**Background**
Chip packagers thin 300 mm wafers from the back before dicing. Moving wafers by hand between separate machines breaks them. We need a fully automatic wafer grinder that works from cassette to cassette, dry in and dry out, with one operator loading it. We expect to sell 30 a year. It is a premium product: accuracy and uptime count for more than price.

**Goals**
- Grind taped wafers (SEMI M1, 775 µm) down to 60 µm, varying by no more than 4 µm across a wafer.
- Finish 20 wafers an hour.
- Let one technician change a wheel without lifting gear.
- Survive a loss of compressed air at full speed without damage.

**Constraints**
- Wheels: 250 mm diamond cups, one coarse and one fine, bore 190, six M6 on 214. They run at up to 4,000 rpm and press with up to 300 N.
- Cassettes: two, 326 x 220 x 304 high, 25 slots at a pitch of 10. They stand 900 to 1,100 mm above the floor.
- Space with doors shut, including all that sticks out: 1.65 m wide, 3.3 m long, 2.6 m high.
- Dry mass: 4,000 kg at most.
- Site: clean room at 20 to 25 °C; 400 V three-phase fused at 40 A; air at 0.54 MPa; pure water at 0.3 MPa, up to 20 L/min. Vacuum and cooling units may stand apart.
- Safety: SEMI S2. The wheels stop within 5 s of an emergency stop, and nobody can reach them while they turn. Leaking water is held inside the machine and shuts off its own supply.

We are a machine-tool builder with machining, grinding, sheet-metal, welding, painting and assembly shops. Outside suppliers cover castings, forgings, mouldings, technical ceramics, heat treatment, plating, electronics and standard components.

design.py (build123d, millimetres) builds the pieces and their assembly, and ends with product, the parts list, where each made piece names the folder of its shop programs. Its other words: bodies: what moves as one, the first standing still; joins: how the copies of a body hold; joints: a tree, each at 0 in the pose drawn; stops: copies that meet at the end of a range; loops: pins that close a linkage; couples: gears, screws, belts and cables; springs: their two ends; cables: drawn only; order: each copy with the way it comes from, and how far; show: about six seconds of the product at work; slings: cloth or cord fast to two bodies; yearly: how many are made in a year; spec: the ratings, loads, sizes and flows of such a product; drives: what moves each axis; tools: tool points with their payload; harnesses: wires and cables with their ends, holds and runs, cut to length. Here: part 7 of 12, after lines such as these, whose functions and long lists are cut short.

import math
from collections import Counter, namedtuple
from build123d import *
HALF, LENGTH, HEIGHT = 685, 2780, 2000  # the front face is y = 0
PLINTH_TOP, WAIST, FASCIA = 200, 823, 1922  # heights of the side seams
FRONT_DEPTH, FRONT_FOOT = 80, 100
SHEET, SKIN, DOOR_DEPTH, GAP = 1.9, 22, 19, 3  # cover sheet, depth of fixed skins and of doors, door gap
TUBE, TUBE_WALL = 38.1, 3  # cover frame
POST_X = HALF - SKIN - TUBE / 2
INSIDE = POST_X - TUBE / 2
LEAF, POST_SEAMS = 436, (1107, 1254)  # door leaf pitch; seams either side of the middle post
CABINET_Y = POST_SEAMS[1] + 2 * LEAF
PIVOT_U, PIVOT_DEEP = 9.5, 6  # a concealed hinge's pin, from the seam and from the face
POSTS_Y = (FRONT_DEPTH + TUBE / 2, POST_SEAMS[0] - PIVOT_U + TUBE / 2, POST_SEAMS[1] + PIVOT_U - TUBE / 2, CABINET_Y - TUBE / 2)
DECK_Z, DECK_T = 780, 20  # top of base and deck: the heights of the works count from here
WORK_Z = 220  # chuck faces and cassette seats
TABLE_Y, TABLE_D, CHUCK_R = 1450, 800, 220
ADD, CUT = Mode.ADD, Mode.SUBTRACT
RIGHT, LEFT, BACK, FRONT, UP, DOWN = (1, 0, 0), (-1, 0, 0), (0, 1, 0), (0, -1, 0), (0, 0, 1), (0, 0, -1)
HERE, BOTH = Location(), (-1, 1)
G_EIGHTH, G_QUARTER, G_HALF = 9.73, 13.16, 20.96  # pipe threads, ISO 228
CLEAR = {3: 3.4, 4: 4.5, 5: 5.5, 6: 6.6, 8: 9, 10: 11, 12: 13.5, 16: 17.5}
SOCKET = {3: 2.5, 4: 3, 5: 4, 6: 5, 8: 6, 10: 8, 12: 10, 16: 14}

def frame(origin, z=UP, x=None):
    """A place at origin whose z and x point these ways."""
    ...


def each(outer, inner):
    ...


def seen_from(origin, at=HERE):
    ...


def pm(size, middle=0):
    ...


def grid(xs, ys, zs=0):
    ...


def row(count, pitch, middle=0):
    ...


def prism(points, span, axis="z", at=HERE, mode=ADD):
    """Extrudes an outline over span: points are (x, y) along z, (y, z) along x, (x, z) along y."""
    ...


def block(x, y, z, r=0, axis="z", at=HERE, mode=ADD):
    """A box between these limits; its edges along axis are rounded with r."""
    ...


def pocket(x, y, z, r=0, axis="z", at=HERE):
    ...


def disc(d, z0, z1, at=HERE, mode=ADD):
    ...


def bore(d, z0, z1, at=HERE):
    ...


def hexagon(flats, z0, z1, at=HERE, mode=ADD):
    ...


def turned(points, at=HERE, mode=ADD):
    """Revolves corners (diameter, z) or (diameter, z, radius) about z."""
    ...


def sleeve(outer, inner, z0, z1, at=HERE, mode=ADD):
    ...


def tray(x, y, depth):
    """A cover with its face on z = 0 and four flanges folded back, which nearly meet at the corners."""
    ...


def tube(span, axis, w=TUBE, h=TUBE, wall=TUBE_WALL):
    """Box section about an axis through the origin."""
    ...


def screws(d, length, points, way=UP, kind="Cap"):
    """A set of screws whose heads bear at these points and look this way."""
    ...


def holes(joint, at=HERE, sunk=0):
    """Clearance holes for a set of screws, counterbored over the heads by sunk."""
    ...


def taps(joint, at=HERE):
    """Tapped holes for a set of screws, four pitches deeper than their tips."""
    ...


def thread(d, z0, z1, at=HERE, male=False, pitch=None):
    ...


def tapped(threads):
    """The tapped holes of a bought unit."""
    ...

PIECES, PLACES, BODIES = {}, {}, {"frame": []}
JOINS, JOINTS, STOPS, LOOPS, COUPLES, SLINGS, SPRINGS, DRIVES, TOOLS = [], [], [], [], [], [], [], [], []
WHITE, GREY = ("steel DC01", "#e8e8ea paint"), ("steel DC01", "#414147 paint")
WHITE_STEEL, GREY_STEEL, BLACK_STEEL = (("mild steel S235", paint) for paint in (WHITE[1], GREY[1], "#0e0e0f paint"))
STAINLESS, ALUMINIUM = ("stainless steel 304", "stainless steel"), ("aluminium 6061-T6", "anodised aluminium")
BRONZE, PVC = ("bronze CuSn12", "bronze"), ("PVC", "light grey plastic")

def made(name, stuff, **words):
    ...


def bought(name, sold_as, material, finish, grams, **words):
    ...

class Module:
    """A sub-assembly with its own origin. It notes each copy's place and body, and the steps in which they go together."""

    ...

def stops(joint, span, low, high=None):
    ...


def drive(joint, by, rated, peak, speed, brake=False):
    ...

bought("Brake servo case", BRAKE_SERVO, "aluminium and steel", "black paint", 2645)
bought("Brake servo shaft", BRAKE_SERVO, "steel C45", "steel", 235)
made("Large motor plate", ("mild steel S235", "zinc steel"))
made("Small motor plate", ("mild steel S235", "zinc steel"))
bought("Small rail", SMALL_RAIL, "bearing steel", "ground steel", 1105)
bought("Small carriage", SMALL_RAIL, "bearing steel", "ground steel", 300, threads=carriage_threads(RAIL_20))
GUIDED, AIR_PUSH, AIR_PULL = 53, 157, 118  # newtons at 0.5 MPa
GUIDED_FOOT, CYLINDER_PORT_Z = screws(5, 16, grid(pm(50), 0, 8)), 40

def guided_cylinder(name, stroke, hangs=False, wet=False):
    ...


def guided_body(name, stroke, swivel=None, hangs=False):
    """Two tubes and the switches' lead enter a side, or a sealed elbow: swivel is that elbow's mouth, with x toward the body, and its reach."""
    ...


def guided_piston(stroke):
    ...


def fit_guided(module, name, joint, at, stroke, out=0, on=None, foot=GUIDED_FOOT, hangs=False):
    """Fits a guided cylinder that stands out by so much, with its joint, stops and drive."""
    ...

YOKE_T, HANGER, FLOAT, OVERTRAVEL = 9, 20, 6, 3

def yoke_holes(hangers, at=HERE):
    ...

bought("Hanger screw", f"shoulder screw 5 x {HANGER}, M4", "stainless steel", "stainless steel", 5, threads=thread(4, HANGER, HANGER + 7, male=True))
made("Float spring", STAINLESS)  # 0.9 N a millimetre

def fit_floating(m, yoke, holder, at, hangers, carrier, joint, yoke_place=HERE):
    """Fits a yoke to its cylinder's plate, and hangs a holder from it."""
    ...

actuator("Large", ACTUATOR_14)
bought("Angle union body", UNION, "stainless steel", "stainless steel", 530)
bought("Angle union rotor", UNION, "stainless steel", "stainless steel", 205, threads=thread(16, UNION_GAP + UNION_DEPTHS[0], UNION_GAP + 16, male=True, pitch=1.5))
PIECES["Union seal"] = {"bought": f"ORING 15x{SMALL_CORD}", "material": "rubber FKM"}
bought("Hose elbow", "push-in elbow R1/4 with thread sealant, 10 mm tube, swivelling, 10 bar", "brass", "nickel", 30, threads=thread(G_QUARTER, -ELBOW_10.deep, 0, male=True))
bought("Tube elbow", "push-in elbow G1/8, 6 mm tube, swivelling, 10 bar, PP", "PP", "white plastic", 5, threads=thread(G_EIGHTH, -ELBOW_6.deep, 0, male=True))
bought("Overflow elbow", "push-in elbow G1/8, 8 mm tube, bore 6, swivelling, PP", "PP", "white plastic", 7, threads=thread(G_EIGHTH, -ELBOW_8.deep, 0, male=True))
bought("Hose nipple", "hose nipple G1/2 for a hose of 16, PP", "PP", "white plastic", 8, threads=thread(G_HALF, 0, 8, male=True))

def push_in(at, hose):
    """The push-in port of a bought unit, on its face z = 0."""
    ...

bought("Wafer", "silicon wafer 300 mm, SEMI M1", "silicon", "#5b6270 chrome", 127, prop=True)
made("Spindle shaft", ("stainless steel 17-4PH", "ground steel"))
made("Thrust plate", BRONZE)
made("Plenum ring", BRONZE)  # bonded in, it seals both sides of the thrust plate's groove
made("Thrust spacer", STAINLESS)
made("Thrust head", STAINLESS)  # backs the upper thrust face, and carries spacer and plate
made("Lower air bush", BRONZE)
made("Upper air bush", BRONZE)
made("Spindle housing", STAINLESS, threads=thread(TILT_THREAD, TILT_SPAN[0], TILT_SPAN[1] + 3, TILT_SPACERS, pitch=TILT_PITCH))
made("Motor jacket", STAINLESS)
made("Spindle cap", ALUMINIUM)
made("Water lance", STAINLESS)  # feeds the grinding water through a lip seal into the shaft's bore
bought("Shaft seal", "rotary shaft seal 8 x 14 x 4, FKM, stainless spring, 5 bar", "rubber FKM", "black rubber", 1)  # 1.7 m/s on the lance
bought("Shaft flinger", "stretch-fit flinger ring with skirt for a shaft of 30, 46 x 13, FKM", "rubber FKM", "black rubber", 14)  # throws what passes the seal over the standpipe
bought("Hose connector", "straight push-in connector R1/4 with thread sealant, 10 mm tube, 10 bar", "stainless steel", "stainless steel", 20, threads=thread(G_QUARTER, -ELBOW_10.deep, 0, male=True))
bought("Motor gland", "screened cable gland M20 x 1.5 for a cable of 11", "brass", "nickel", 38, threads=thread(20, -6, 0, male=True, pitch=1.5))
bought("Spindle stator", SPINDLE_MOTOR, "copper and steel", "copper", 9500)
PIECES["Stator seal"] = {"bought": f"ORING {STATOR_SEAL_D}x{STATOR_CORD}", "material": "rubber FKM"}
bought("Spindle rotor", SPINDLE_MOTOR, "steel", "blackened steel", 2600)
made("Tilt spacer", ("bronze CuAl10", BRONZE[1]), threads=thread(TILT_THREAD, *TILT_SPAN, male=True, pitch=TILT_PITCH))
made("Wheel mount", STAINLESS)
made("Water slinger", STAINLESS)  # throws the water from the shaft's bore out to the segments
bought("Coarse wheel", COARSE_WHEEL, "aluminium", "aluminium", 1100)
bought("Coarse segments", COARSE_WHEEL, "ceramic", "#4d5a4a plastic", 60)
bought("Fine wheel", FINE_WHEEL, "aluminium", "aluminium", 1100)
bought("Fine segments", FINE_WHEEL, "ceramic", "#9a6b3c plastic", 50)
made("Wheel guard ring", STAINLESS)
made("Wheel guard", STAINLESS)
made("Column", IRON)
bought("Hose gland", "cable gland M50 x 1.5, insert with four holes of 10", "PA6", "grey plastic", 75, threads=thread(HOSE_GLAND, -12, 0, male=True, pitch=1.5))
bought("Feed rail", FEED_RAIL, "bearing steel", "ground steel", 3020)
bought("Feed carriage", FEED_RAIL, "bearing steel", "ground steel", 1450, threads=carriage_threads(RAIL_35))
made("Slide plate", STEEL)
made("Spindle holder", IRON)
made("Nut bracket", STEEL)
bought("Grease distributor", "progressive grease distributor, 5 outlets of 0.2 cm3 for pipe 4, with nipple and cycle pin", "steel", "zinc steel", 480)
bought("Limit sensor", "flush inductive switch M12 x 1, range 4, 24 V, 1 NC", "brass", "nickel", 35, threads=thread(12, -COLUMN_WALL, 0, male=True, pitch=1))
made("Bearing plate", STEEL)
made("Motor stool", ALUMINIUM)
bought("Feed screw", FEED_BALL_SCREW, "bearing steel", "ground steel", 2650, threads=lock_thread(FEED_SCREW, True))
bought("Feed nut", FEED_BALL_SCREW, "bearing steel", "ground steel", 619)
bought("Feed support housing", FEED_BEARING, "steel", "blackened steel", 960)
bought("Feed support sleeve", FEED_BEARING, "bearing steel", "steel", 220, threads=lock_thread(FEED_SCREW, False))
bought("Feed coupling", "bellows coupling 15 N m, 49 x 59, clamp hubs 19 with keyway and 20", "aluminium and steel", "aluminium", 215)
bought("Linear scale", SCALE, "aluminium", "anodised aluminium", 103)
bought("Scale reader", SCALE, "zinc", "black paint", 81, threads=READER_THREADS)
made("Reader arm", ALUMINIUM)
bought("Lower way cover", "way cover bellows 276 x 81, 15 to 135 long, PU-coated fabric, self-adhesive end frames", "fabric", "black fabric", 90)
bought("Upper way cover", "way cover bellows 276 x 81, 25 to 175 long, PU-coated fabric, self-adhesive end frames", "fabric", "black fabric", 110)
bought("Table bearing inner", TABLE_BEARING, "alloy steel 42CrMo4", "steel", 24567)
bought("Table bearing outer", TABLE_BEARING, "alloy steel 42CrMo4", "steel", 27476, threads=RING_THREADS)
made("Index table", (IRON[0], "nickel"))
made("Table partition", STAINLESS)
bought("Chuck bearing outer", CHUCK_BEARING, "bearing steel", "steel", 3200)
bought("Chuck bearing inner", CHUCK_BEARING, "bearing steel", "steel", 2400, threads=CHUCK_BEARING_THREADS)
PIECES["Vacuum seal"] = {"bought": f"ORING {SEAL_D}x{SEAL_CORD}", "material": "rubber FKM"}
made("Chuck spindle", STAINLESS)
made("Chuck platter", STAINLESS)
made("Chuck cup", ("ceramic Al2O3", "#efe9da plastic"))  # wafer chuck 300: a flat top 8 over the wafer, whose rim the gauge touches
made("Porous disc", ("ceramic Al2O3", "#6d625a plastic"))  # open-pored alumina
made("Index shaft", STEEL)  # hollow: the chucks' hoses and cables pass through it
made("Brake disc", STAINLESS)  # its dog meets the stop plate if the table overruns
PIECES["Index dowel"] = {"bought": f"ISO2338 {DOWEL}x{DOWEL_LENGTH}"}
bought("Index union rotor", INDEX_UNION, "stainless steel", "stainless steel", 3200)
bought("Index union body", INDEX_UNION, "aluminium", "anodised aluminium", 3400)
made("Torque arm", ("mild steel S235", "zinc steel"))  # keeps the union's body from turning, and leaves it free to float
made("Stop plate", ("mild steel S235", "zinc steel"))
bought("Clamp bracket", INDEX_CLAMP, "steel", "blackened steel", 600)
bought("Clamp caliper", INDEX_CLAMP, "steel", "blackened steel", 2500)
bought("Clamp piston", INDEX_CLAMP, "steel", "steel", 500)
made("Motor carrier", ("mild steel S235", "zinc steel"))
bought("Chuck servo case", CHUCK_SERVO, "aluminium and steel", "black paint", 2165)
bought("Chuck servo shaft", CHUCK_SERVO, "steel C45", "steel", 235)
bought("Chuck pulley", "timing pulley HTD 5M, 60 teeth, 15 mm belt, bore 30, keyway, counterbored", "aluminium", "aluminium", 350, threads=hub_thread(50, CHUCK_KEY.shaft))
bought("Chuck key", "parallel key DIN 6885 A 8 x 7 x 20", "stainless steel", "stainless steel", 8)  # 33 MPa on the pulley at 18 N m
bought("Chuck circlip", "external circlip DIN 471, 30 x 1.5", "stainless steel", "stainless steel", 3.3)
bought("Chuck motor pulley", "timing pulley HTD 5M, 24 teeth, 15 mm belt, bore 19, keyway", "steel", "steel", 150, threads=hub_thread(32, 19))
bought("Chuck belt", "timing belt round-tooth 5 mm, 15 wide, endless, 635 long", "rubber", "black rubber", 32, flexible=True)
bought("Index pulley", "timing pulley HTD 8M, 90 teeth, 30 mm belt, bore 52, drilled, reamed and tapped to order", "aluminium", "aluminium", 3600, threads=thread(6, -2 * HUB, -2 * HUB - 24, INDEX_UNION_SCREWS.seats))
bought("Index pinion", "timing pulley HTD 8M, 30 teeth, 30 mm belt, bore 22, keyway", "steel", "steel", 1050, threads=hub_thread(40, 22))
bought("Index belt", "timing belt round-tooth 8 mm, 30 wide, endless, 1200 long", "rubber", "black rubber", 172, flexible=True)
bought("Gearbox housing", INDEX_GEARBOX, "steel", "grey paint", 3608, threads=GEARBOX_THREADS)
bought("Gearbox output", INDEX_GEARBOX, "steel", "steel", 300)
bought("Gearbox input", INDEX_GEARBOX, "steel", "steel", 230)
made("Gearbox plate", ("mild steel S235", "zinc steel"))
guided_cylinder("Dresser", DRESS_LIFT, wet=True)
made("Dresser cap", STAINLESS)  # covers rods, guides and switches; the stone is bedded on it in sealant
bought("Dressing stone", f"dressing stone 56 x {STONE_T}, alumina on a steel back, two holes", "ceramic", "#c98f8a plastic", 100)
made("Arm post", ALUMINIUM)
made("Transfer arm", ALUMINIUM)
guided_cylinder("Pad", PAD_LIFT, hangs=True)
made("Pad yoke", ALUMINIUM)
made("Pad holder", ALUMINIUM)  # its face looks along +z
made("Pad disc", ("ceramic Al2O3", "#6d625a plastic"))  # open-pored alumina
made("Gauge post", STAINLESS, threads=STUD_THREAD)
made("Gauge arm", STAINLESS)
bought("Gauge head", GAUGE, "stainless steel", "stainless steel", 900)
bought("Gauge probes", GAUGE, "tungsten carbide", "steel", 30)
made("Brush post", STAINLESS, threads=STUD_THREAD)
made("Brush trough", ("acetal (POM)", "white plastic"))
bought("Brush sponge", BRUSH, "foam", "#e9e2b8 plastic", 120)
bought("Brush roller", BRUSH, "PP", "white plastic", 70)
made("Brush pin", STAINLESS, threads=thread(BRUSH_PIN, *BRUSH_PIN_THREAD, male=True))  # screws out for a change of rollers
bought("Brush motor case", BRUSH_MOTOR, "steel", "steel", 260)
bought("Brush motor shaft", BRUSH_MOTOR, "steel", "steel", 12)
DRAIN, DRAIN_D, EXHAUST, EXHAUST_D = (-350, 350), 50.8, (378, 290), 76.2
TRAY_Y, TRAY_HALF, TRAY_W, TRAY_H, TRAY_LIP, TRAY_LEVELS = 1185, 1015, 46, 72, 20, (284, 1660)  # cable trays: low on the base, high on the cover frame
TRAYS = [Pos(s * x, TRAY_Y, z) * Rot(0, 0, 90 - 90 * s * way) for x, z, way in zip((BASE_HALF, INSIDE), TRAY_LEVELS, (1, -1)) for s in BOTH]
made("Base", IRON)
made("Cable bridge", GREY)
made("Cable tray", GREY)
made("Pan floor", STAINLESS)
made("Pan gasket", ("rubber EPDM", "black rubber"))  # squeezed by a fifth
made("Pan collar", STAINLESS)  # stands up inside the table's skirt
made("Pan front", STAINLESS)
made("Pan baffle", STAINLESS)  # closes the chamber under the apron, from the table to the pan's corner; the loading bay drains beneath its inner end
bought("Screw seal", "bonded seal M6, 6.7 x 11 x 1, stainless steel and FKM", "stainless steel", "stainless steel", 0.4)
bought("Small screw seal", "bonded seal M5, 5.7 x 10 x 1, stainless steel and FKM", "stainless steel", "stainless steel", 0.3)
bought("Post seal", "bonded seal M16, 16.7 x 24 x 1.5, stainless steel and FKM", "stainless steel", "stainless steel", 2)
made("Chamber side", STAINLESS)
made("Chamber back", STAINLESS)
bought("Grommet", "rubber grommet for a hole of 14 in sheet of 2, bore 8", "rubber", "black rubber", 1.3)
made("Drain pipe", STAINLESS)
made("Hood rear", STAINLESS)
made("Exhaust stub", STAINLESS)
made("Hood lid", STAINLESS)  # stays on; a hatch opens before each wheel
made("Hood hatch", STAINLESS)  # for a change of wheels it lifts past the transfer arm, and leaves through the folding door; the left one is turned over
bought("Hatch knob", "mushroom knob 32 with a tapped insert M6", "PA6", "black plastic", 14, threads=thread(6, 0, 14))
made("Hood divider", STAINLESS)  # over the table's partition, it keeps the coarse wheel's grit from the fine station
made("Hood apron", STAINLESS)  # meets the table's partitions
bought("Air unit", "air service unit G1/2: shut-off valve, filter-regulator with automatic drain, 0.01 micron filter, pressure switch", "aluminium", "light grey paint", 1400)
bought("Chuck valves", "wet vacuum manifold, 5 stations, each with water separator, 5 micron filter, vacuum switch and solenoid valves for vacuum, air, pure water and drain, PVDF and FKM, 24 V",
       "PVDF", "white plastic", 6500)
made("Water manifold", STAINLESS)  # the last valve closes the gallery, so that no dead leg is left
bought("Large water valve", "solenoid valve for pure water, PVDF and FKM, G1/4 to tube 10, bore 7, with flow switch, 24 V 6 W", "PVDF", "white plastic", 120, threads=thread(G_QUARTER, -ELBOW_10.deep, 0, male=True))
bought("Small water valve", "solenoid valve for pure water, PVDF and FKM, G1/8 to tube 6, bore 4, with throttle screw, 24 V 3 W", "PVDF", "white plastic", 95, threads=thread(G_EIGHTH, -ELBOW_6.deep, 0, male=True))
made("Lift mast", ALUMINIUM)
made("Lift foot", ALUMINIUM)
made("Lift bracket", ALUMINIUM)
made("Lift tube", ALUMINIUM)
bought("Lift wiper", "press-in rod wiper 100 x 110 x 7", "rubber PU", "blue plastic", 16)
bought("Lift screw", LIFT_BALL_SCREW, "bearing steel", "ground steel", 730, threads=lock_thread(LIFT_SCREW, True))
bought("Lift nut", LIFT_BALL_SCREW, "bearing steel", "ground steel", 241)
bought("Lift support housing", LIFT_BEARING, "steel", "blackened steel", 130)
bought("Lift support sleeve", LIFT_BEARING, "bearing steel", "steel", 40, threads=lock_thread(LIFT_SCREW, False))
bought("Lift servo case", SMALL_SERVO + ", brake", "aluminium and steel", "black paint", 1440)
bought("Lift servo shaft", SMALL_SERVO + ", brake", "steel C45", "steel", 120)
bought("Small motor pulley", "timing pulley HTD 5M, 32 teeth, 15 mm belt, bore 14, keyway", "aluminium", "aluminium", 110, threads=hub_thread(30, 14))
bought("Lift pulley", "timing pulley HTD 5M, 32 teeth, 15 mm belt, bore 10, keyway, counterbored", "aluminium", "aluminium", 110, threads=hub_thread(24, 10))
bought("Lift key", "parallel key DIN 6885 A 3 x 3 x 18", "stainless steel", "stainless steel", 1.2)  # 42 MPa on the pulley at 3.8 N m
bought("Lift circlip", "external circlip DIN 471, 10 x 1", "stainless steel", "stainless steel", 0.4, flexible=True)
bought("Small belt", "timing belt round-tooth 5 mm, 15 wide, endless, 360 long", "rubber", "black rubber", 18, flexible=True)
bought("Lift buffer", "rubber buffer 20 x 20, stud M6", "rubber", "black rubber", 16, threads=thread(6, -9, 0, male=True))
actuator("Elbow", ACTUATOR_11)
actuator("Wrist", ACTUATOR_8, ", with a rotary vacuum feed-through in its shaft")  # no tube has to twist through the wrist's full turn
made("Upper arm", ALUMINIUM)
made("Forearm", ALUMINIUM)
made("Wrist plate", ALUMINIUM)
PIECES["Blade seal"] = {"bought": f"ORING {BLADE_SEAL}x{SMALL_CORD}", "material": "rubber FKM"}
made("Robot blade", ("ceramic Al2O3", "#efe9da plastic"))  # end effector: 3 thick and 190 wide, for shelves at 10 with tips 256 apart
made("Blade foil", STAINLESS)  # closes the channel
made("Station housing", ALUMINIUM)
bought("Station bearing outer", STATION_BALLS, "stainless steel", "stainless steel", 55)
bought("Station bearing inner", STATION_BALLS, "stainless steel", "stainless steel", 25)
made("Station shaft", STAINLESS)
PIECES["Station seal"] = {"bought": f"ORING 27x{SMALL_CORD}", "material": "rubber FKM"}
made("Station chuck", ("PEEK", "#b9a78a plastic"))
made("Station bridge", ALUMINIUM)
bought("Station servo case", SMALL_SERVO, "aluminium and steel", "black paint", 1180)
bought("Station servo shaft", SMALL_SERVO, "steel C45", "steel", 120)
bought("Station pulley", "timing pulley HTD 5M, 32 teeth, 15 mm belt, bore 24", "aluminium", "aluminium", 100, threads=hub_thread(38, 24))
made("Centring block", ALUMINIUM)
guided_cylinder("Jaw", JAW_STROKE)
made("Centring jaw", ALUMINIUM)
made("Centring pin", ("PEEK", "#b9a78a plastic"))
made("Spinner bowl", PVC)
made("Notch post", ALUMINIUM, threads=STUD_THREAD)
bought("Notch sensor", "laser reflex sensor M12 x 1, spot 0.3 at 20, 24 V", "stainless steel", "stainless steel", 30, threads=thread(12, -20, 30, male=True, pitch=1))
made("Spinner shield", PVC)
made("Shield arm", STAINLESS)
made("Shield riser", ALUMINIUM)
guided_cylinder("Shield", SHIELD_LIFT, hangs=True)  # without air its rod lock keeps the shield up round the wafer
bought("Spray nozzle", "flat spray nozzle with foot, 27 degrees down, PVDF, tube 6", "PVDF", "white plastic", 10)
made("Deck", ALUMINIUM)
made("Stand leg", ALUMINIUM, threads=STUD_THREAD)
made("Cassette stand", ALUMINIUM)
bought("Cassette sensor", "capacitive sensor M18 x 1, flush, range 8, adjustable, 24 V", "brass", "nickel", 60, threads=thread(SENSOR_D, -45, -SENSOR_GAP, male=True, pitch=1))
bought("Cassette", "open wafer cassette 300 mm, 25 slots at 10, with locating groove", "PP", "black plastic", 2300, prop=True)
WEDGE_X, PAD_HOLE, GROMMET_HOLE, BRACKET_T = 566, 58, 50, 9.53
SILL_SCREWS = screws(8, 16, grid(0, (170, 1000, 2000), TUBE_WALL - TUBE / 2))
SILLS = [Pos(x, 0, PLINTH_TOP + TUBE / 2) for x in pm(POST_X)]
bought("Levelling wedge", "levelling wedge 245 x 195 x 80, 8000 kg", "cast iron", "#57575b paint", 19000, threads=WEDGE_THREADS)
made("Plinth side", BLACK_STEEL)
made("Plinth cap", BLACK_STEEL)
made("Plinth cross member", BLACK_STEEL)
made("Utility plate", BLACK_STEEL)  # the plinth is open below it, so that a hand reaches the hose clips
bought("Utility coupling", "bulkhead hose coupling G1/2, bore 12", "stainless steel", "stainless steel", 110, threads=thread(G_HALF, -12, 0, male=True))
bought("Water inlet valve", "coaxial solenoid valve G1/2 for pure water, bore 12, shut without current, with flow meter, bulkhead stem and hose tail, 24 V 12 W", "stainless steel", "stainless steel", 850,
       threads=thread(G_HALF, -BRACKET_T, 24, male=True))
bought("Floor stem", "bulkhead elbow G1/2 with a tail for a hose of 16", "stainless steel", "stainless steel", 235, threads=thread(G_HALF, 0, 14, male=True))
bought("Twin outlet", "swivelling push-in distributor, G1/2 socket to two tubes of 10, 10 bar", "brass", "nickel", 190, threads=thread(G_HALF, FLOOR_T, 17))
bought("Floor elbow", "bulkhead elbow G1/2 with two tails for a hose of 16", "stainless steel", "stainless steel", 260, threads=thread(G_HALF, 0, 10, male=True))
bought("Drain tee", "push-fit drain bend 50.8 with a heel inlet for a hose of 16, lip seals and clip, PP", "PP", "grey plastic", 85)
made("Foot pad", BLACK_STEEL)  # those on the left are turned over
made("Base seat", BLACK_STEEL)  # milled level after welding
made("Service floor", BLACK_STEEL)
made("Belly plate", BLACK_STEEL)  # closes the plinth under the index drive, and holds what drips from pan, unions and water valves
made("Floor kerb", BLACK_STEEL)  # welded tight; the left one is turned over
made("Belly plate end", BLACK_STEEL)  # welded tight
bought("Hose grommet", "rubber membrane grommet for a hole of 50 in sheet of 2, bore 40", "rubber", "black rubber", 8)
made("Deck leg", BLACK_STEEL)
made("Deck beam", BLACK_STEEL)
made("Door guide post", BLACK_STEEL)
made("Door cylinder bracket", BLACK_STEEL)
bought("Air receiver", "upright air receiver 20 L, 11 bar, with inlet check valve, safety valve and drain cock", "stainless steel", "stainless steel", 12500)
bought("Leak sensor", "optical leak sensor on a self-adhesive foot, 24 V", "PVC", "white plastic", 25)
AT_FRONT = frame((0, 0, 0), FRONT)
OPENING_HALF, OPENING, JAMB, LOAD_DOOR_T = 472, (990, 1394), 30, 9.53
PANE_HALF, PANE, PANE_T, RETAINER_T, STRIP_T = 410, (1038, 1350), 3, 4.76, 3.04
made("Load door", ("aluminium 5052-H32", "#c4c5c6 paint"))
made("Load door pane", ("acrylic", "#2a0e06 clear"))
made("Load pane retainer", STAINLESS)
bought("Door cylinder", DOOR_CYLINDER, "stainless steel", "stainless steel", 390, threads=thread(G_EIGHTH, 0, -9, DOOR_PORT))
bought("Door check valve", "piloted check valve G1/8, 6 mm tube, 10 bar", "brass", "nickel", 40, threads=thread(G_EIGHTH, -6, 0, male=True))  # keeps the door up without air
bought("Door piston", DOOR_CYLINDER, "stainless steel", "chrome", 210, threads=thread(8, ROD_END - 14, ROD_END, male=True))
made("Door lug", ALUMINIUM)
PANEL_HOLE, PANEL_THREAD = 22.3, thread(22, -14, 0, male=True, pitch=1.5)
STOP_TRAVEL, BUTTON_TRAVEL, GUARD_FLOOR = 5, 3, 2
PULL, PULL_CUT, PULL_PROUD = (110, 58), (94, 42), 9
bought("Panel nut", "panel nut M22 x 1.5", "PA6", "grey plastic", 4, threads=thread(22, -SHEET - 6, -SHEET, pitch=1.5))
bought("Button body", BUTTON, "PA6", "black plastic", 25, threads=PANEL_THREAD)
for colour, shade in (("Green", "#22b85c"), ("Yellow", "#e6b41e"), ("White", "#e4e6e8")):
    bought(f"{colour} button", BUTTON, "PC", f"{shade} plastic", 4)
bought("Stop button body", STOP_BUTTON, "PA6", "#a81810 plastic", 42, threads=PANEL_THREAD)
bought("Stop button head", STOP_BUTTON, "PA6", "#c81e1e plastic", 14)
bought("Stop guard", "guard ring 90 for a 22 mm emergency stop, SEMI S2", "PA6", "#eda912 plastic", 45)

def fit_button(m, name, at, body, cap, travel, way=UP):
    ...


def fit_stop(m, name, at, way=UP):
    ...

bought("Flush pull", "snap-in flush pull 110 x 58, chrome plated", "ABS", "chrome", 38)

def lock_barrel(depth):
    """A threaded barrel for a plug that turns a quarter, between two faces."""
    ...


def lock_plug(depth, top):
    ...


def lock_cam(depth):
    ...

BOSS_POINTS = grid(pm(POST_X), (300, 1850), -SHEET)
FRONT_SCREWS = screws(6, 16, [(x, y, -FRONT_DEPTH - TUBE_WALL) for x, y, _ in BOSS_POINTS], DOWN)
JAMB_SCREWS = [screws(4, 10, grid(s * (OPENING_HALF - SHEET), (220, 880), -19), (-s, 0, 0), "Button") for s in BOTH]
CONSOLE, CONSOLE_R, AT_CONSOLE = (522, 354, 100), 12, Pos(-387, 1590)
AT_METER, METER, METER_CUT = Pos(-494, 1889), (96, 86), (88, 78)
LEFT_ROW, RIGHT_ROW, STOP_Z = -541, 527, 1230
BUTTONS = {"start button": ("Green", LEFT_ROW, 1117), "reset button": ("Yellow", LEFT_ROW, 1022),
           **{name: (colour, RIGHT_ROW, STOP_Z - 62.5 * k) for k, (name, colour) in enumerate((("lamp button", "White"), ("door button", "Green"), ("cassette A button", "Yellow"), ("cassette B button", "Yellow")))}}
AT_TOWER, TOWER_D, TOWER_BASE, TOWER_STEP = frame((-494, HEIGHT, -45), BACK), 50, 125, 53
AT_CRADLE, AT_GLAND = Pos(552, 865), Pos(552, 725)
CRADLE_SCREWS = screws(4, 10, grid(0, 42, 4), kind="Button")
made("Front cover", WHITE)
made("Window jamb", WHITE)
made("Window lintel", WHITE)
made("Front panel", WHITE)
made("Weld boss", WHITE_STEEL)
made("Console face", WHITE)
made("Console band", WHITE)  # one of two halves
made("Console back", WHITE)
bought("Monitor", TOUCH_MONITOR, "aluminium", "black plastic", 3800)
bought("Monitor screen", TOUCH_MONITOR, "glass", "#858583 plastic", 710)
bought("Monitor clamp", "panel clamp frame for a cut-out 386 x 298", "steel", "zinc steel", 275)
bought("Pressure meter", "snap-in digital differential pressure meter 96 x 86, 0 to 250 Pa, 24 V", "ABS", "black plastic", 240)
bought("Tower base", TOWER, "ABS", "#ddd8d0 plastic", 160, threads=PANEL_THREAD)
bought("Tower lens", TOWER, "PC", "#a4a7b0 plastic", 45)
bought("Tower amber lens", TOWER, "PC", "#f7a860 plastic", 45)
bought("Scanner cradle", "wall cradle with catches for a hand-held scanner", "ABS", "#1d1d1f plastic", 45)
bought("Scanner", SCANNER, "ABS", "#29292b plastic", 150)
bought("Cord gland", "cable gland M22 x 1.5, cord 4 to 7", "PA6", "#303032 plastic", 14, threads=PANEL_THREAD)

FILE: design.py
def build_front():
    m = Module("front", AT_FRONT)
    cover = m.put("Front cover")
    m.put("Window jamb", grid(pm(OPENING_HALF + SHEET / 2), 0), DOWN, weld=cover)
    m.put("Window lintel", (0, OPENING[1]), DOWN, weld=cover)
    m.put("Weld boss", BOSS_POINTS, DOWN, weld=cover)
    m.put("Front panel")
    for joint in JAMB_SCREWS:
        m.screw(joint)
    m.put("Hose grommet", AT_CONSOLE * Pos(0, 0, -SHEET), travel=20)
    m.put("Pressure meter", AT_METER, snap=cover)
    fit_stop(m, "front stop", Pos(LEFT_ROW, STOP_Z))
    for name, (colour, x, z) in BUTTONS.items():
        fit_button(m, name, Pos(x, z), "Button body", f"{colour} button", BUTTON_TRAVEL)
    levels = grid(0, 0, [TOWER_BASE + k * TOWER_STEP for k in range(3)])
    m.unit(AT_TOWER, [("Tower base", None), ("Tower lens", None, levels[::2]), ("Tower amber lens", None, levels[1])], BACK)
    m.put("Panel nut", AT_TOWER, FRONT, 20)
    m.put("Cord gland", AT_GLAND)
    m.put("Panel nut", AT_GLAND, DOWN)
    m.put("Scanner cradle", AT_CRADLE)
    m.screw(CRADLE_SCREWS, AT_CRADLE)
    return m


# ============================================================ cover frame, fixed skins and roof
DOOR_Z, DOOR_HALF, HINGE_PITCH = (WAIST + FASCIA) / 2, (FASCIA - WAIST - GAP) / 2, 395
SIDE_SPAN = (FRONT_DEPTH, CABINET_Y)
POST_SPAN, WAIST_RAIL_Z, TOP_RAIL_Z = (PLINTH_TOP + TUBE, HEIGHT - SHEET - TUBE), 814, HEIGHT - SHEET - TUBE / 2
PANEL_PITCH = (SIDE_SPAN[1] - SIDE_SPAN[0]) / 2
PANELS_Y, LOCK_Z, LOCK_DEPTH = row(2, PANEL_PITCH, sum(SIDE_SPAN) / 2), 748, 30
# A lower panel's bottom flange sits over two upright pins; unlocked, it tilts out and lifts off them
PIN_D, PIN_COLLAR, PIN_DEEP, PANEL_TILT = 6, 14.288, 14, 7
PANEL_PINS = [frame((x, PLINTH_TOP, -PIN_DEEP), BACK) for x in pm(300)]
PANEL_PIVOT = frame((0, PLINTH_TOP + GAP / 2, PIN_COLLAR / 2 - PIN_DEEP), RIGHT)
CAM_SLOT, WAIST_TOP = (22.8, 80, 5), WAIST_RAIL_Z + TUBE / 2
HINGE_SCREWS = screws(6, 14, grid(4, 0, PIVOT_DEEP - SKIN - TUBE / 2), RIGHT)
# Each folding door shuts against a post, which carries its guard lock just under the pull. The lock's origin is on the post's face, level with the tongue; y is up
LOCK_POSTS_Y, TONGUE_DROP, TONGUE_Z, GUARD_LOCK, BOLT_D, BOLT_SPAN, BOLT_STROKE = (POST_SEAMS[0] - 2 * LEAF + TUBE / 2, POSTS_Y[3]), 75, 20, (38, 170, 40), 8, (12, 26), 11
GUARD_LOCKS = [frame((0, -b * TUBE / 2, DOOR_Z - TONGUE_DROP), (0, -b, 0), (b, 0, 0)) for b in BOTH]
LATCH_SCREWS = screws(5, 16, grid(0, (-30, -150), 11))
STAY_LUG_U, STAY_PIN_U = 100, 330  # the door stay's rivet and its pin on the waist rail, from the door's seam
PANEL_SWITCHES_Y, PANEL_SWITCH_Z = (POST_SEAMS[0] - 670, POST_SEAMS[1] + 670), WAIST_RAIL_Z - 5
ROOF_SCREWS = screws(4, 10, grid(pm(POST_X), row(4, 620, sum(SIDE_SPAN) / 2), HEIGHT), kind="Button")
AT_FILTER, FILTER_POINTS = Pos(0, 600, POST_SPAN[1]), grid(pm(500), pm(250))
FILTER_SCREWS = screws(6, 16, [(x, y, TUBE_WALL) for x, y, _ in FILTER_POINTS])
CLEANER_STROKE, CLEANER_HANGERS, SPLASH_COVER = 250, grid(pm(51), 0), (356, 49)
CLEANER_T, CLEANER_PORT = 12, frame((-68, 0, 0), DOWN, LEFT)
AT_CLEANER = frame((70, POSTS_Y[2], DECK_Z + WORK_Z - OVERTRAVEL + 2 * CLEANER_STROKE + 2 * CLEANER_T + HANGER + GUIDED), DOWN)
AT_SPLASH_COVER = Pos(-AT_CLEANER.position.X, AT_CLEANER.position.Y - TABLE_Y + CHUCK_R)  # on the chuck's axis
AT_CLEANER_BEAM = Pos(0, POSTS_Y[2], AT_CLEANER.position.Z + TUBE / 2)
AT_PARTITION = frame((0, POSTS_Y[2] - TUBE / 2 - SHEET, 1640), FRONT)
AT_LAMP, AT_VALVES, VALVE_ROW = Pos(-165, 0), Pos(-130, -140), row(21, 14)
VALVE_SUPPLY = [frame((-152, y, 20), LEFT) for y in (12, -11)]  # vacuum and air
# The valves, from the terminal's left and right end inward: what each works, the sizes of its tubes, and whether switches report to it
VALVES = {-1: {"robot": (3,), "fine gauge": (4,), "loader lift": (4, 4, True), "loader vacuum": (6,), "front jaw": (4, 4, True), "rear jaw": (4, 4, True), "door": (6, 4), "clamp": (6, 0, True), "station": (10,)},
          1: {"coarse gauge": (4,), "nozzle": (6,), "unloader lift": (4, 4, True), "shield": (4, 4, True), "dresser 2": (4, 4, True), "dresser 1": (4, 4, True), "cleaner": (4, 4, True)}}
VALVE_ROWS = {"out": 14, "in": 30, "switches": 47}
VALVE_PORTS = {(name, use): frame((x, -55, z), FRONT) for s in BOTH for (name, lines), x in zip(VALVES[s].items(), VALVE_ROW[::-s]) for (use, z), line in zip(VALVE_ROWS.items(), lines) if line}
AT_CLEANER_WAY, HOSE_BAR_Y = Pos(290, -150, -SHEET), 1990  # the cleaner's tubes pass the partition; the spindles' lines hang from a roof bar
RISER_Y, RISER_Z = (POSTS_Y[1] - TUBE / 2 + 5, POSTS_Y[2] + TUBE / 2 - 5), (480, 1280)
RISER_TIES = row(6, 150, sum(RISER_Z) / 2)
LAMP_SCREWS, VALVE_SCREWS = screws(4, 10, grid(pm(210), 31, 4), kind="Button"), screws(4, 10, [(-162, 46, 4), (-162, -49, 4), (130, 62, 4)], kind="Button")


def side_face(s, y=0, z=0, along=None):
    """A place on the right (s = 1) or left side, with z outward and x along the machine."""
    return frame((s * HALF, y, z), (s, 0, 0), (0, along or s, 0))


def pivots(pitch):
    return grid(PIVOT_U, pm(pitch), -PIVOT_DEEP)


made("Sill rail", GREY_STEEL)
def make_sill_rail():
    with BuildPart() as p:
        tube(SIDE_SPAN, "y")
        holes(SILL_SCREWS, sunk=TUBE)
    return p.part


made("Top rail", GREY_STEEL)
def make_top_rail():
    with BuildPart() as p:
        tube(SIDE_SPAN, "y")
        taps(ROOF_SCREWS, (-POST_X, 0, -TOP_RAIL_Z))
    return p.part


made("Corner post", GREY_STEEL)
def make_corner_post():
    with BuildPart() as p:
        tube(POST_SPAN, "z")
        holes(FRONT_SCREWS, seen_from(Pos(POST_X, POSTS_Y[0]), AT_FRONT), TUBE)
        taps(LATCH_SCREWS, GUARD_LOCKS[1])
    return p.part


made("Lock post", GREY_STEEL)
def make_lock_post():
    with BuildPart() as p:
        tube((WAIST_TOP, POST_SPAN[1]), "z")
        taps(LATCH_SCREWS, GUARD_LOCKS[0])
    return p.part


made("Hinge post", GREY_STEEL)
def make_hinge_post():
    with BuildPart() as p:
        tube(POST_SPAN, "z")
        taps(HINGE_SCREWS, seen_from(Pos(POST_X, POSTS_Y[2]), each(side_face(1, POST_SEAMS[1], DOOR_Z), pivots(HINGE_PITCH))))
    return p.part


def waist_rail(bay):
    with BuildPart() as p:
        tube((POSTS_Y[2 * bay] + TUBE / 2, POSTS_Y[2 * bay + 1] - TUBE / 2), "y")
        pocket(pm(CAM_SLOT[0] / 2), pm(CAM_SLOT[1] / 2, PANELS_Y[bay]), (-TUBE, 0), CAM_SLOT[2])  # the lock's cam turns into it
        bore(12, -TUBE, TUBE, frame((0, PANEL_SWITCHES_Y[bay], PANEL_SWITCH_Z - WAIST_RAIL_Z), RIGHT))  # M12 x 1 for the panel's switch
        bore(6, 0, TUBE, (0, POST_SEAMS[bay] + BOTH[bay] * STAY_PIN_U))  # M6 for the stay's pin
    return p.part


made("Front waist rail", GREY_STEEL)
def make_front_waist_rail():
    return waist_rail(0)


made("Rear waist rail", GREY_STEEL)
def make_rear_waist_rail():
    return waist_rail(1)


made("Roof bar", GREY_STEEL)
def make_roof_bar():
    with BuildPart() as p:
        tube(pm(INSIDE), "x")
        holes(FILTER_SCREWS, (0, FILTER_POINTS[0][1], -TUBE / 2), TUBE)
    return p.part


made("Cleaner beam", GREY_STEEL)
def make_cleaner_beam():
    with BuildPart() as p:
        tube(pm(INSIDE), "x")
        taps(GUIDED_FOOT, seen_from(AT_CLEANER_BEAM, AT_CLEANER))
    return p.part


made("Partition", GREY)
def make_partition():
    with BuildPart() as p:
        block(pm(POST_X), pm(300), (-SHEET, 0))
        taps(LAMP_SCREWS, AT_LAMP)
        taps(VALVE_SCREWS, AT_VALVES)
        pocket((-2, TRAY_W + 2), pm(TRAY_HALF), (-2, TRAY_H + 22), 2, "y", seen_from(AT_PARTITION, TRAYS[2:]))
        bore(GROMMET_HOLE, 0, SHEET, AT_CLEANER_WAY)
    return p.part


made("Tube riser", GREY)  # the valves' tubes are tied to it
def make_tube_riser():
    with BuildPart() as p:
        block(pm((RISER_Y[1] - RISER_Y[0]) / 2), RISER_Z, (-SHEET, 0), 5)
        slots(12, 4, grid(row(5, 20), RISER_TIES), 90)
    return p.part


FASCIA_SECTION = (22.225, 76.2, 1.5)
made("Fascia", GREY_STEEL)
def make_fascia():
    with BuildPart() as p:
        tube((SIDE_SPAN[0] + GAP / 2, SIDE_SPAN[1] - GAP / 2), "y", *FASCIA_SECTION)
    return p.part


STRIP = (FRONT_DEPTH, POST_SEAMS[0] - 2 * LEAF)
made("Front strip", GREY)
def make_front_strip():
    with BuildPart() as p:
        tray(pm((STRIP[1] - STRIP[0] - GAP) / 2), pm(DOOR_HALF, DOOR_Z), SKIN)
        bore(16, -SHEET, 0, STRIP_PLUGS)
    return p.part


STRIP_PLUGS = grid(pm(31), 848)
bought("Hole plug", "snap-in hole plug 16, domed head 22", "PA6", "#1c1c20 plastic", 1)
def make_hole_plug():
    with BuildPart() as p:
        turned([(0, 5), (12, 4.5), (22, 1.5), (22, 0), (15.8, 0), (15.8, -SHEET), (16.8, -SHEET), (15, -9), (13, -9), (13, 0), (0, 0)])
    return p.part


made("Post cover", GREY)
def make_post_cover():
    with BuildPart() as p:
        tray(pm((POST_SEAMS[1] - POST_SEAMS[0] - GAP) / 2), pm(DOOR_HALF, DOOR_Z), SKIN)
    return p.part


def slots(length, width, points, angle=0, deep=SHEET):
    with BuildSketch() as pattern:
        with Locations(*points):
            SlotOverall(length, width, rotation=angle)
    extrude(pattern.sketch, amount=-deep, mode=CUT)


made("Roof", GREY)
def make_roof():
    with BuildPart() as p:
        block(pm(HALF - SKIN - 0.5), (SIDE_SPAN[0] + 1, SIDE_SPAN[1]), (-SHEET, 0))
        slots(100, 10, grid(row(4, 112), row(14, 24, AT_FILTER.position.Y)))  # air inlet
        bore(EXHAUST_D + 0.1, -SHEET, 0, (EXHAUST[0], TABLE_Y + EXHAUST[1]))
        holes(ROOF_SCREWS, (0, 0, -HEIGHT))
    return p.part


bought("Fan filter unit", "fan filter unit 1175 x 575 x 150, H14, 230 V 120 W", "aluminium", "aluminium", 19000, threads=thread(6, 0, -18, FILTER_POINTS))

def make_fan_filter_unit():
    with BuildPart() as p:
        block(pm(587.5), pm(287.5), (-150, 0))
        pocket(pm(562), pm(262), (-150, -146))
        sleeve(330, 110, -25, 0, mode=CUT)
        tapped(PIECES["Fan filter unit"]["threads"])
        sockets("Fan filter unit")
    return p.part


LAMP = "yellow LED work light 540 long in two spring clips, 24 V 16 W"
bought("Lamp clips", LAMP, "PA6", "grey plastic", 60)
def make_lamp_clips():
    with BuildPart() as p:
        block(pm(220), pm(8), (0, 4))
        block(pm(10), (-22, 38), (0, 4), at=grid(pm(210), 0))
        block(pm(10), pm(21), (4, 37), at=grid(pm(210), 0))
        bore(40, -270, 270, frame((0, 0, 32), RIGHT))
        holes(LAMP_SCREWS)
    return p.part


bought("Lamp tube", LAMP, "PC", "#ffd23c plastic", 648)
def make_lamp_tube():
    with BuildPart() as p:
        disc(40, -270, 270, frame((0, 0, 32), RIGHT))
        sockets("Lamp tube")
    return p.part


bought("Valve terminal", "valve terminal, 16 solenoid valves 24 V for air and dry vacuum, one zone behind a two-channel safety exhaust valve, with vacuum filters, switches and sensor inputs", "aluminium", "light grey paint", 2400)
def make_valve_terminal():
    with BuildPart() as p:
        block(pm(172), (-55, 70), (0, 4), 4)
        block(pm(152), pm(55), (4, 56))
        block(pm(6.5), (-30, 50), (56, 84), at=grid(VALVE_ROW, 0))
        for name, lines in (VALVES[-1] | VALVES[1]).items():
            for use, d in zip(("out", "in"), lines):
                if d:
                    sleeve(d + 3, d, 0, 9, VALVE_PORTS[name, use])
        push_in(VALVE_SUPPLY, 10)
        holes(VALVE_SCREWS)
        sockets("Valve terminal")
    return p.part


guided_cylinder("Cleaner", CLEANER_STROKE, hangs=True)
def make_cleaner_cylinder():
    return guided_body("Cleaner", CLEANER_STROKE, hangs=True)


def make_cleaner_piston():
    return guided_piston(CLEANER_STROKE)


made("Splash cover", PVC)  # the stone's yoke: it comes down round the chuck and catches what that flings off
def make_splash_cover():
    d, deep = SPLASH_COVER
    with BuildPart() as p:
        turned([(0, 0), (d - 4, 0), (d, 2), (d, deep), (d - 10, deep), (d - 10, YOKE_T, 3), (0, YOKE_T)])
        yoke_holes(CLEANER_HANGERS, seen_from(AT_SPLASH_COVER))
        bore(G_EIGHTH, -YOKE_T, 0, seen_from(AT_SPLASH_COVER, CLEANER_PORT))
    return p.part


made("Cleaner holder", STAINLESS)
def make_cleaner_holder():
    with BuildPart() as p:
        block(pm(85), pm(22), (0, CLEANER_T), 4)
        bore(10, -CLEANER_T, 0, CLEANER_PORT)  # the water falls through to the stone's groove
        bore(4, 0, CLEANER_T, CLEANER_HANGERS)  # M4
    return p.part


bought("Cleaning stone", "alumina levelling stone 170 x 44 x 12, with water groove", "ceramic", "white plastic", 260)
def make_cleaning_stone():
    with BuildPart() as p:
        block(pm(85), pm(22), (CLEANER_T, 2 * CLEANER_T), 4)
        pocket(pm(75), pm(3), (2 * CLEANER_T - 3, 2 * CLEANER_T))
        bore(10, -2 * CLEANER_T, 0, CLEANER_PORT)
    return p.part


DOOR_INTERLOCK = "guard-locking safety switch with tongue, spring-locked, released by its solenoid actuator 24 V 8 W, 2 NC for the door and 2 NC for the bolt, 1000 N"
LOCK_SOCKETS = grid(0, -GUARD_LOCK[1], (11, 31))
bought("Door interlock", DOOR_INTERLOCK, "zinc", "red paint", 480)
def make_door_interlock():
    wide, long, high = GUARD_LOCK
    with BuildPart() as p:
        block(pm(wide / 2), (-long, 20), (0, high), 3)
        pocket(pm(wide), pm(10.5), (TONGUE_Z - 5, TONGUE_Z + 2))  # the tongue swings in on an arc, from either side
        bore(BOLT_D + 0.1, BOLT_SPAN[0], BOLT_SPAN[1] + BOLT_STROKE)
        holes(LATCH_SCREWS, sunk=high)
        sockets("Door interlock")
    return p.part


bought("Interlock bolt", DOOR_INTERLOCK, "stainless steel", "stainless steel", 6)
def make_interlock_bolt():
    with BuildPart() as p:
        disc(BOLT_D, *BOLT_SPAN)
    return p.part


bought("Panel interlock", "fail-safe inductive switch M12 x 1, range 4, two safety inputs and outputs, 24 V", "stainless steel", "stainless steel", 45, threads=thread(12, -TUBE, 0, male=True, pitch=1))
def make_panel_interlock():
    with BuildPart() as p:
        disc(12, -TUBE - 6, SKIN - SHEET - 3)
        hexagon(17, -TUBE - 4, -TUBE)
        sockets("Panel interlock")
    return p.part


PIECES["Door buffer"] = {"bought": "FOOT 10x3"}
def make_door_buffer():
    with BuildPart() as p:
        disc(10, DOOR_DEPTH - SKIN, 0)
    return p.part


def build_cover_frame():
    m, tops, uprights = Module("cover frame"), [], []
    for s, sill_at in zip(BOTH, SILLS):
        side, out = Module(f"side frame {len(tops) + 1}"), (s, 0, 0)
        sill = side.put("Sill rail", sill_at)
        posts = [side.put(piece, Pos(s * POST_X, y) * Rot(0, 0, turn), weld=sill) for piece, y, turn in zip(("Corner post", "Hinge post", "Hinge post", "Corner post"), POSTS_Y, (0, 180, 0, 0))]
        waist = side.put("Front waist rail", (s * POST_X, 0, WAIST_RAIL_Z), out, weld=posts[:2])
        side.put("Rear waist rail", (s * POST_X, 0, WAIST_RAIL_Z), out, weld=posts[2:])
        shut = side.put("Lock post", (s * POST_X, LOCK_POSTS_Y[0]), weld=waist)
        tops.append(side.put("Top rail", (s * POST_X, 0, TOP_RAIL_Z), weld=[*posts, shut]))
        side.put("Fascia", (s * (HALF - SKIN + FASCIA_SECTION[0] / 2), 0, HEIGHT - FASCIA_SECTION[1] / 2), out, weld=tops[-1])
        side.put("Front strip", side_face(s, sum(STRIP) / 2), out, weld=[waist, posts[0]])
        side.put("Post cover", side_face(s, sum(POST_SEAMS) / 2), out, weld=posts[1:3])
        side.put("Tube riser", side_face(s, sum(RISER_Y) / 2) * Pos(0, 0, -SKIN - TUBE), (-s, 0, 0), weld=posts[1:3])
        uprights.append(posts)
        if s < 0:
            m.take(side)
            bars = m.put("Roof bar", grid(0, (POSTS_Y[0], *pm(FILTER_POINTS[1][1], AT_FILTER.position.Y), 1450, HOSE_BAR_Y, POSTS_Y[3]), TOP_RAIL_Z), weld=tops)
            beam = m.put("Cleaner beam", AT_CLEANER_BEAM, BACK, weld=posts[2])
            partition = m.put("Partition", AT_PARTITION, RIGHT, weld=[beam, posts[2]])
        else:
            m.take(side, RIGHT)
            JOINS.extend([[beam, posts[2], "weld"], [partition, posts[2], "weld"], *[[bar, tops[1], "weld"] for bar in bars]])
    m.put("Hose grommet", AT_PARTITION * AT_CLEANER_WAY, FRONT, 20)
    clips = m.put("Lamp clips", AT_PARTITION * AT_LAMP, FRONT)
    m.screw(LAMP_SCREWS, AT_PARTITION * AT_LAMP)
    m.put("Lamp tube", AT_PARTITION * AT_LAMP, FRONT, snap=clips)
    m.put("Valve terminal", AT_PARTITION * AT_VALVES, FRONT)
    m.screw(VALVE_SCREWS, AT_PARTITION * AT_VALVES)
    m.put("Fan filter unit", AT_FILTER, DOWN)
    m.screw(FILTER_SCREWS, AT_FILTER)
    for at, posts in zip(TRAYS[2:], uprights):
        m.put("Cable tray", at, BACK, 2 * TRAY_HALF, weld=posts[1:])
    name, tip = "chuck cleaner", AT_CLEANER * Pos(0, 0, CLEANER_STROKE + GUIDED)
    fit_guided(m, "Cleaner", name, AT_CLEANER, CLEANER_STROKE, hangs=True)
    holder = fit_floating(m, "Splash cover", "Cleaner holder", tip, CLEANER_HANGERS, name, "stone float", AT_SPLASH_COVER)
    m.put("Tube elbow", tip * CLEANER_PORT, UP, 10, name)
    m.put("Cleaning stone", tip * Pos(0, 0, HANGER), DOWN, body="stone float", glue=holder)
    return m


# ============================================================ folding doors and lower panels
# A leaf starts at its seam, x = 0, and has its face on z = 0. The left side has the same doors and panels
WINDOW, WINDOW_RIM, KNUCKLE, BUTT = (152, 520), 24, 9, (80, 50)
BUTT_SCREWS = screws(4, 10, grid(17, row(3, 28), 2), kind="Button")
BUTT_HINGES = grid(0, row(3, HINGE_PITCH))
AT_DOOR_PULL = Pos(LEAF - 45, 0) * Rot(0, 0, 90)
PANEL_PULLS = grid(pm(325), 715)
AT_PANEL_LOCK = Pos(0, LOCK_Z) * Rot(0, 0, 90)
# A box stile keeps each leaf from twisting. The outer leaf's lies in its closing edge, and carries the lock's tongue; the inner leaf's carries the stay
STILE, STILE_WALL, BUFFER_PITCH = 15.875, 1.5, 500
EDGE_STILE, STAY_STILE = (LEAF - GAP / 2 - SHEET - STILE / 2, 0, STILE / 2 - DOOR_DEPTH), (STAY_LUG_U, 0, -SHEET - STILE / 2)
TONGUE_U = LEAF - TUBE - TONGUE_Z


def door_tray(width, half, hinge_pitch=0, relief=0):
    tray((GAP / 2, width - GAP / 2), pm(half), DOOR_DEPTH)
    if hinge_pitch:
        pocket((-PIVOT_U, 0), pm(12), (-DOOR_DEPTH, relief), at=pivots(hinge_pitch))  # without relief, the notch's edge stops the door at 90 degrees


def pull_holes(at):
    pocket(pm(PULL_CUT[0] / 2), pm(PULL_CUT[1] / 2), (-SHEET, 0), 2, at=at)


made("Inner leaf", GREY)
def make_inner_leaf():
    with BuildPart() as p:
        door_tray(LEAF, DOOR_HALF, HINGE_PITCH, 1.5)  # the stay stops it 10 degrees before the hinges would
        pocket(pm(WINDOW[0] / 2, LEAF / 2), pm(WINDOW[1] / 2), (-SHEET, 0), 2)
        taps(BUTT_SCREWS, each(Pos(LEAF, 0) * Rot(0, 0, 180), BUTT_HINGES))
    return p.part


made("Outer leaf", GREY)
def make_outer_leaf():
    with BuildPart() as p:
        door_tray(LEAF, DOOR_HALF)
        pocket(pm(WINDOW[0] / 2, LEAF / 2), pm(WINDOW[1] / 2), (-SHEET, 0), 2)
        pull_holes(AT_DOOR_PULL)
        taps(BUTT_SCREWS, BUTT_HINGES)
    return p.part


made("Leaf stile", GREY_STEEL)  # stitch-welded in
def make_leaf_stile():
    with BuildPart() as p:
        tube(pm(DOOR_HALF - 2 * SHEET), "y", STILE, STILE, STILE_WALL)
    return p.part


bought("Interlock tongue", "weld-on tongue 18 x 3 for a guard-locking safety switch", "stainless steel 304", "stainless steel", 105)
def make_interlock_tongue():
    bolt = -SKIN - TUBE / 2
    with BuildPart() as p:
        block((-8, EDGE_STILE[0] - STILE / 2 - TONGUE_U), pm(15), (-SHEET - 8, -SHEET))
        prism([(-9, -SHEET), (9, -SHEET), (9, bolt - 9, 5), (-9, bolt - 9, 5)], pm(1.5), "x")
        pocket(pm(2), pm(5.5), pm(BOLT_D / 2 + 0.3, bolt), 3, "x")
    return p.part


# The stay lies on the waist rail. Its origin is under the rivet, in the rail's top; 100 N at the pull of the open door load it with 850 N
DOOR_STAY, STAY_PIN_D, STAY_Z = "sliding door stay 310, slotted arm riveted to a weld-on lug", 8, (2, 5)
STAY_CRANK = Vector(STAY_LUG_U - PIVOT_U, PIVOT_DEEP - SKIN - TUBE / 2)  # from the door's pivot to the rivet
STAY_SLOT = [(STAY_CRANK + Vector(STAY_PIN_U - STAY_LUG_U, 0) - STAY_CRANK.rotate(Axis.Z, angle)).length for angle in (0, 90)]
bought("Stay lug", DOOR_STAY, "stainless steel 304", "stainless steel", 35)

def make_stay_lug():
    stile, under = SKIN + TUBE / 2 - SHEET - STILE, STAY_Z[1] + 0.1
    with BuildPart() as p:
        prism([(-8, -8, 8), (stile, -8), (stile, 8), (-8, 8, 8)], (under, under + 4))
        block((stile - 4, stile), pm(8), (under, under + 30))
        turned([(0, 0.5), (13, 0.5), (13, STAY_Z[0] - 0.1), (STAY_PIN_D, STAY_Z[0] - 0.1), (STAY_PIN_D, under), (0, under)])
    return p.part


bought("Stay arm", DOOR_STAY, "stainless steel 304", "stainless steel", 135)
def make_stay_arm():
    slot = STAY_PIN_D / 2 + 0.1
    with BuildPart() as p:
        block((-10, STAY_SLOT[1] + 12), pm(10), STAY_Z, 10)
        bore(STAY_PIN_D + 0.1, *STAY_Z)
        pocket((STAY_SLOT[0] - 12, STAY_SLOT[1] + STAY_PIN_D / 2), pm(slot), STAY_Z, slot)
    return p.part


bought("Stay pin", f"shoulder screw {STAY_PIN_D} x 6, M6", "stainless steel", "stainless steel", 9, threads=thread(6, -9, 0, male=True))
def make_stay_pin():
    with BuildPart() as p:
        turned([(0, -9), (6, -9), (6, 0), (STAY_PIN_D, 0), (STAY_PIN_D, 6), (13, 6), (13, 11.5), (0, 11.5)])
        hexagon(SOCKET[5], 8, 11.5, mode=CUT)
    return p.part


made("Door pane", ("acrylic", "#4a1604 clear"))  # bonded behind the leaf, so that a blow from inside seats it
def make_door_pane():
    with BuildPart() as p:
        block(pm(WINDOW[0] / 2 + WINDOW_RIM, LEAF / 2), pm(WINDOW[1] / 2 + WINDOW_RIM), (-SHEET - PANE_T, -SHEET), 4)
    return p.part


BUTT_HINGE, BUTT_PIN = "butt hinge 80 x 50 x 2, stainless, 3 screws a leaf", frame((0, 0, KNUCKLE / 2), BACK)


def butt_leaf(knuckles):
    block((KNUCKLE / 2 + 0.3, BUTT[1] / 2), pm(BUTT[0] / 2), (0, 2), 2)
    for y in row(knuckles, 0.4 * BUTT[0]):
        block((0, KNUCKLE), pm(BUTT[0] / 10 - 0.1, y), (0, 2))
        disc(KNUCKLE - 0.2, *pm(BUTT[0] / 10 - 0.1, y), BUTT_PIN)
    holes(BUTT_SCREWS)


bought("Hinge pin leaf", BUTT_HINGE, "stainless steel", "stainless steel", 52)
def make_hinge_pin_leaf():
    with BuildPart() as p:
        butt_leaf(3)
        disc(4, *pm(BUTT[0] / 2), BUTT_PIN)
    return p.part


bought("Hinge eye leaf", BUTT_HINGE, "stainless steel", "stainless steel", 38)
def make_hinge_eye_leaf():
    with BuildPart() as p:
        butt_leaf(2)
        bore(4.1, *pm(BUTT[0] / 2), BUTT_PIN)
    return p.part


CONCEALED_HINGE, HINGE_PIN = "concealed cabinet hinge 44, weld-on door leaf, screw-on frame arm", frame((0, 0, 0), BACK)
bought("Hinge arm", CONCEALED_HINGE, "mild steel S235", "zinc steel", 35)
def make_hinge_arm():
    with BuildPart() as p:
        disc(7.8, -10, 10, HINGE_PIN)
        disc(4, -22, 22, HINGE_PIN)
        prism([(-10, 0), (10, 0), (10, -46, 4), (-10, -46, 4)], (0, 4), "x")
        holes(HINGE_SCREWS)
    return p.part


bought("Hinge plate", CONCEALED_HINGE, "mild steel S235", "steel", 35)
def make_hinge_plate():
    with BuildPart() as p:
        disc(7.8, -22, 22, HINGE_PIN)
        block((0, 30), pm(22), (1, PIVOT_DEEP - SHEET))
        pocket(pm(4.5), pm(10.1), pm(5))
        bore(4.1, -22, 22, HINGE_PIN)
    return p.part


made("Lower panel", GREY)
def make_lower_panel():
    with BuildPart() as p:
        tray(pm((PANEL_PITCH - GAP) / 2), (PLINTH_TOP + GAP / 2, WAIST - GAP / 2), SKIN)
        pull_holes(PANEL_PULLS)
        bore(CLEAR[PIN_D], 0, GAP + SHEET, PANEL_PINS)
        bore(PANEL_HOLE, -SHEET, 0, AT_PANEL_LOCK)
    return p.part


made("Panel pin", BLACK_STEEL)
def make_panel_pin():
    with BuildPart() as p:
        turned([(0, 0), (PIN_COLLAR, 0), (PIN_COLLAR, GAP / 2), (PIN_D, GAP / 2), (PIN_D, 10), (3, 14), (0, 14)])
    return p.part


CAM_LOCK = "cam lock 22 x 30, cam 56, wing key, with detent"
bought("Lock body", CAM_LOCK, "zinc", "chrome", 45, threads=PANEL_THREAD)
def make_lock_body():
    with BuildPart() as p:
        turned([(0, 0), (32, 0), (32, 2), (26, 6), (0, 6)])
        lock_barrel(LOCK_DEPTH)
    return p.part


bought("Lock plug", CAM_LOCK, "zinc", "nickel", 30)
def make_lock_plug():
    with BuildPart() as p:
        lock_plug(LOCK_DEPTH, 6.5)
        prism([(-4, 6), (4, 6), (4, 10), (11, 14, 3), (11, 28, 6), (-11, 28, 6), (-11, 14, 3), (-4, 10)], pm(1), "y")  # key
        prism([(4, 18, 3), (4, 28, 3), (-18, 31, 3), (-22, 26), (-42, 26, 2), (-42, 20, 2), (-22, 20), (-18, 15, 3)], (1, 3), "y")  # its spare hangs on it
    return p.part


bought("Lock cam", CAM_LOCK, "steel", "zinc steel", 16)
def make_lock_cam():
    return lock_cam(LOCK_DEPTH)


def hang_door(m, leaf, pitch):
    """Welds two concealed hinges into a door, and gives it its joint."""
    parts = m.unit(pivots(pitch), [("Hinge arm", "frame"), ("Hinge plate", None)], DOWN)
    JOINS.extend([plate, leaf, "weld"] for plate in parts[2:])
    m.joint(m.body, "hinge", frame((PIVOT_U, 0, -PIVOT_DEEP), FRONT), (0, 90), "frame")
    return leaf, parts[0]


def fit_guard_switches(machine, s):
    for bay, end in enumerate(("front", "rear")):
        b, out, bolt, lock_at = BOTH[bay], (s, 0, 0), f"{'right' if s > 0 else 'left'} {end} bolt", Pos(s * POST_X, LOCK_POSTS_Y[bay]) * GUARD_LOCKS[bay]
        machine.put("Panel interlock", side_face(s, PANEL_SWITCHES_Y[bay], PANEL_SWITCH_Z) * Pos(0, 0, -SKIN), [(-60 * s, 0, 0), (0, 0, 80), (200 * s, 0, 0)])
        lock = machine.unit(lock_at, [("Door interlock", None), ("Interlock bolt", bolt)], out)
        machine.screw(LATCH_SCREWS, lock_at, then=[(0, -b * GUARD_LOCK[2], 0), (100 * s, 0, 0)])
        machine.joint(bolt, "slide", lock_at, (0, BOLT_STROKE))
        stops(bolt, (0, BOLT_STROKE), lock)
        drive(bolt, lock, 10, 20, 100)
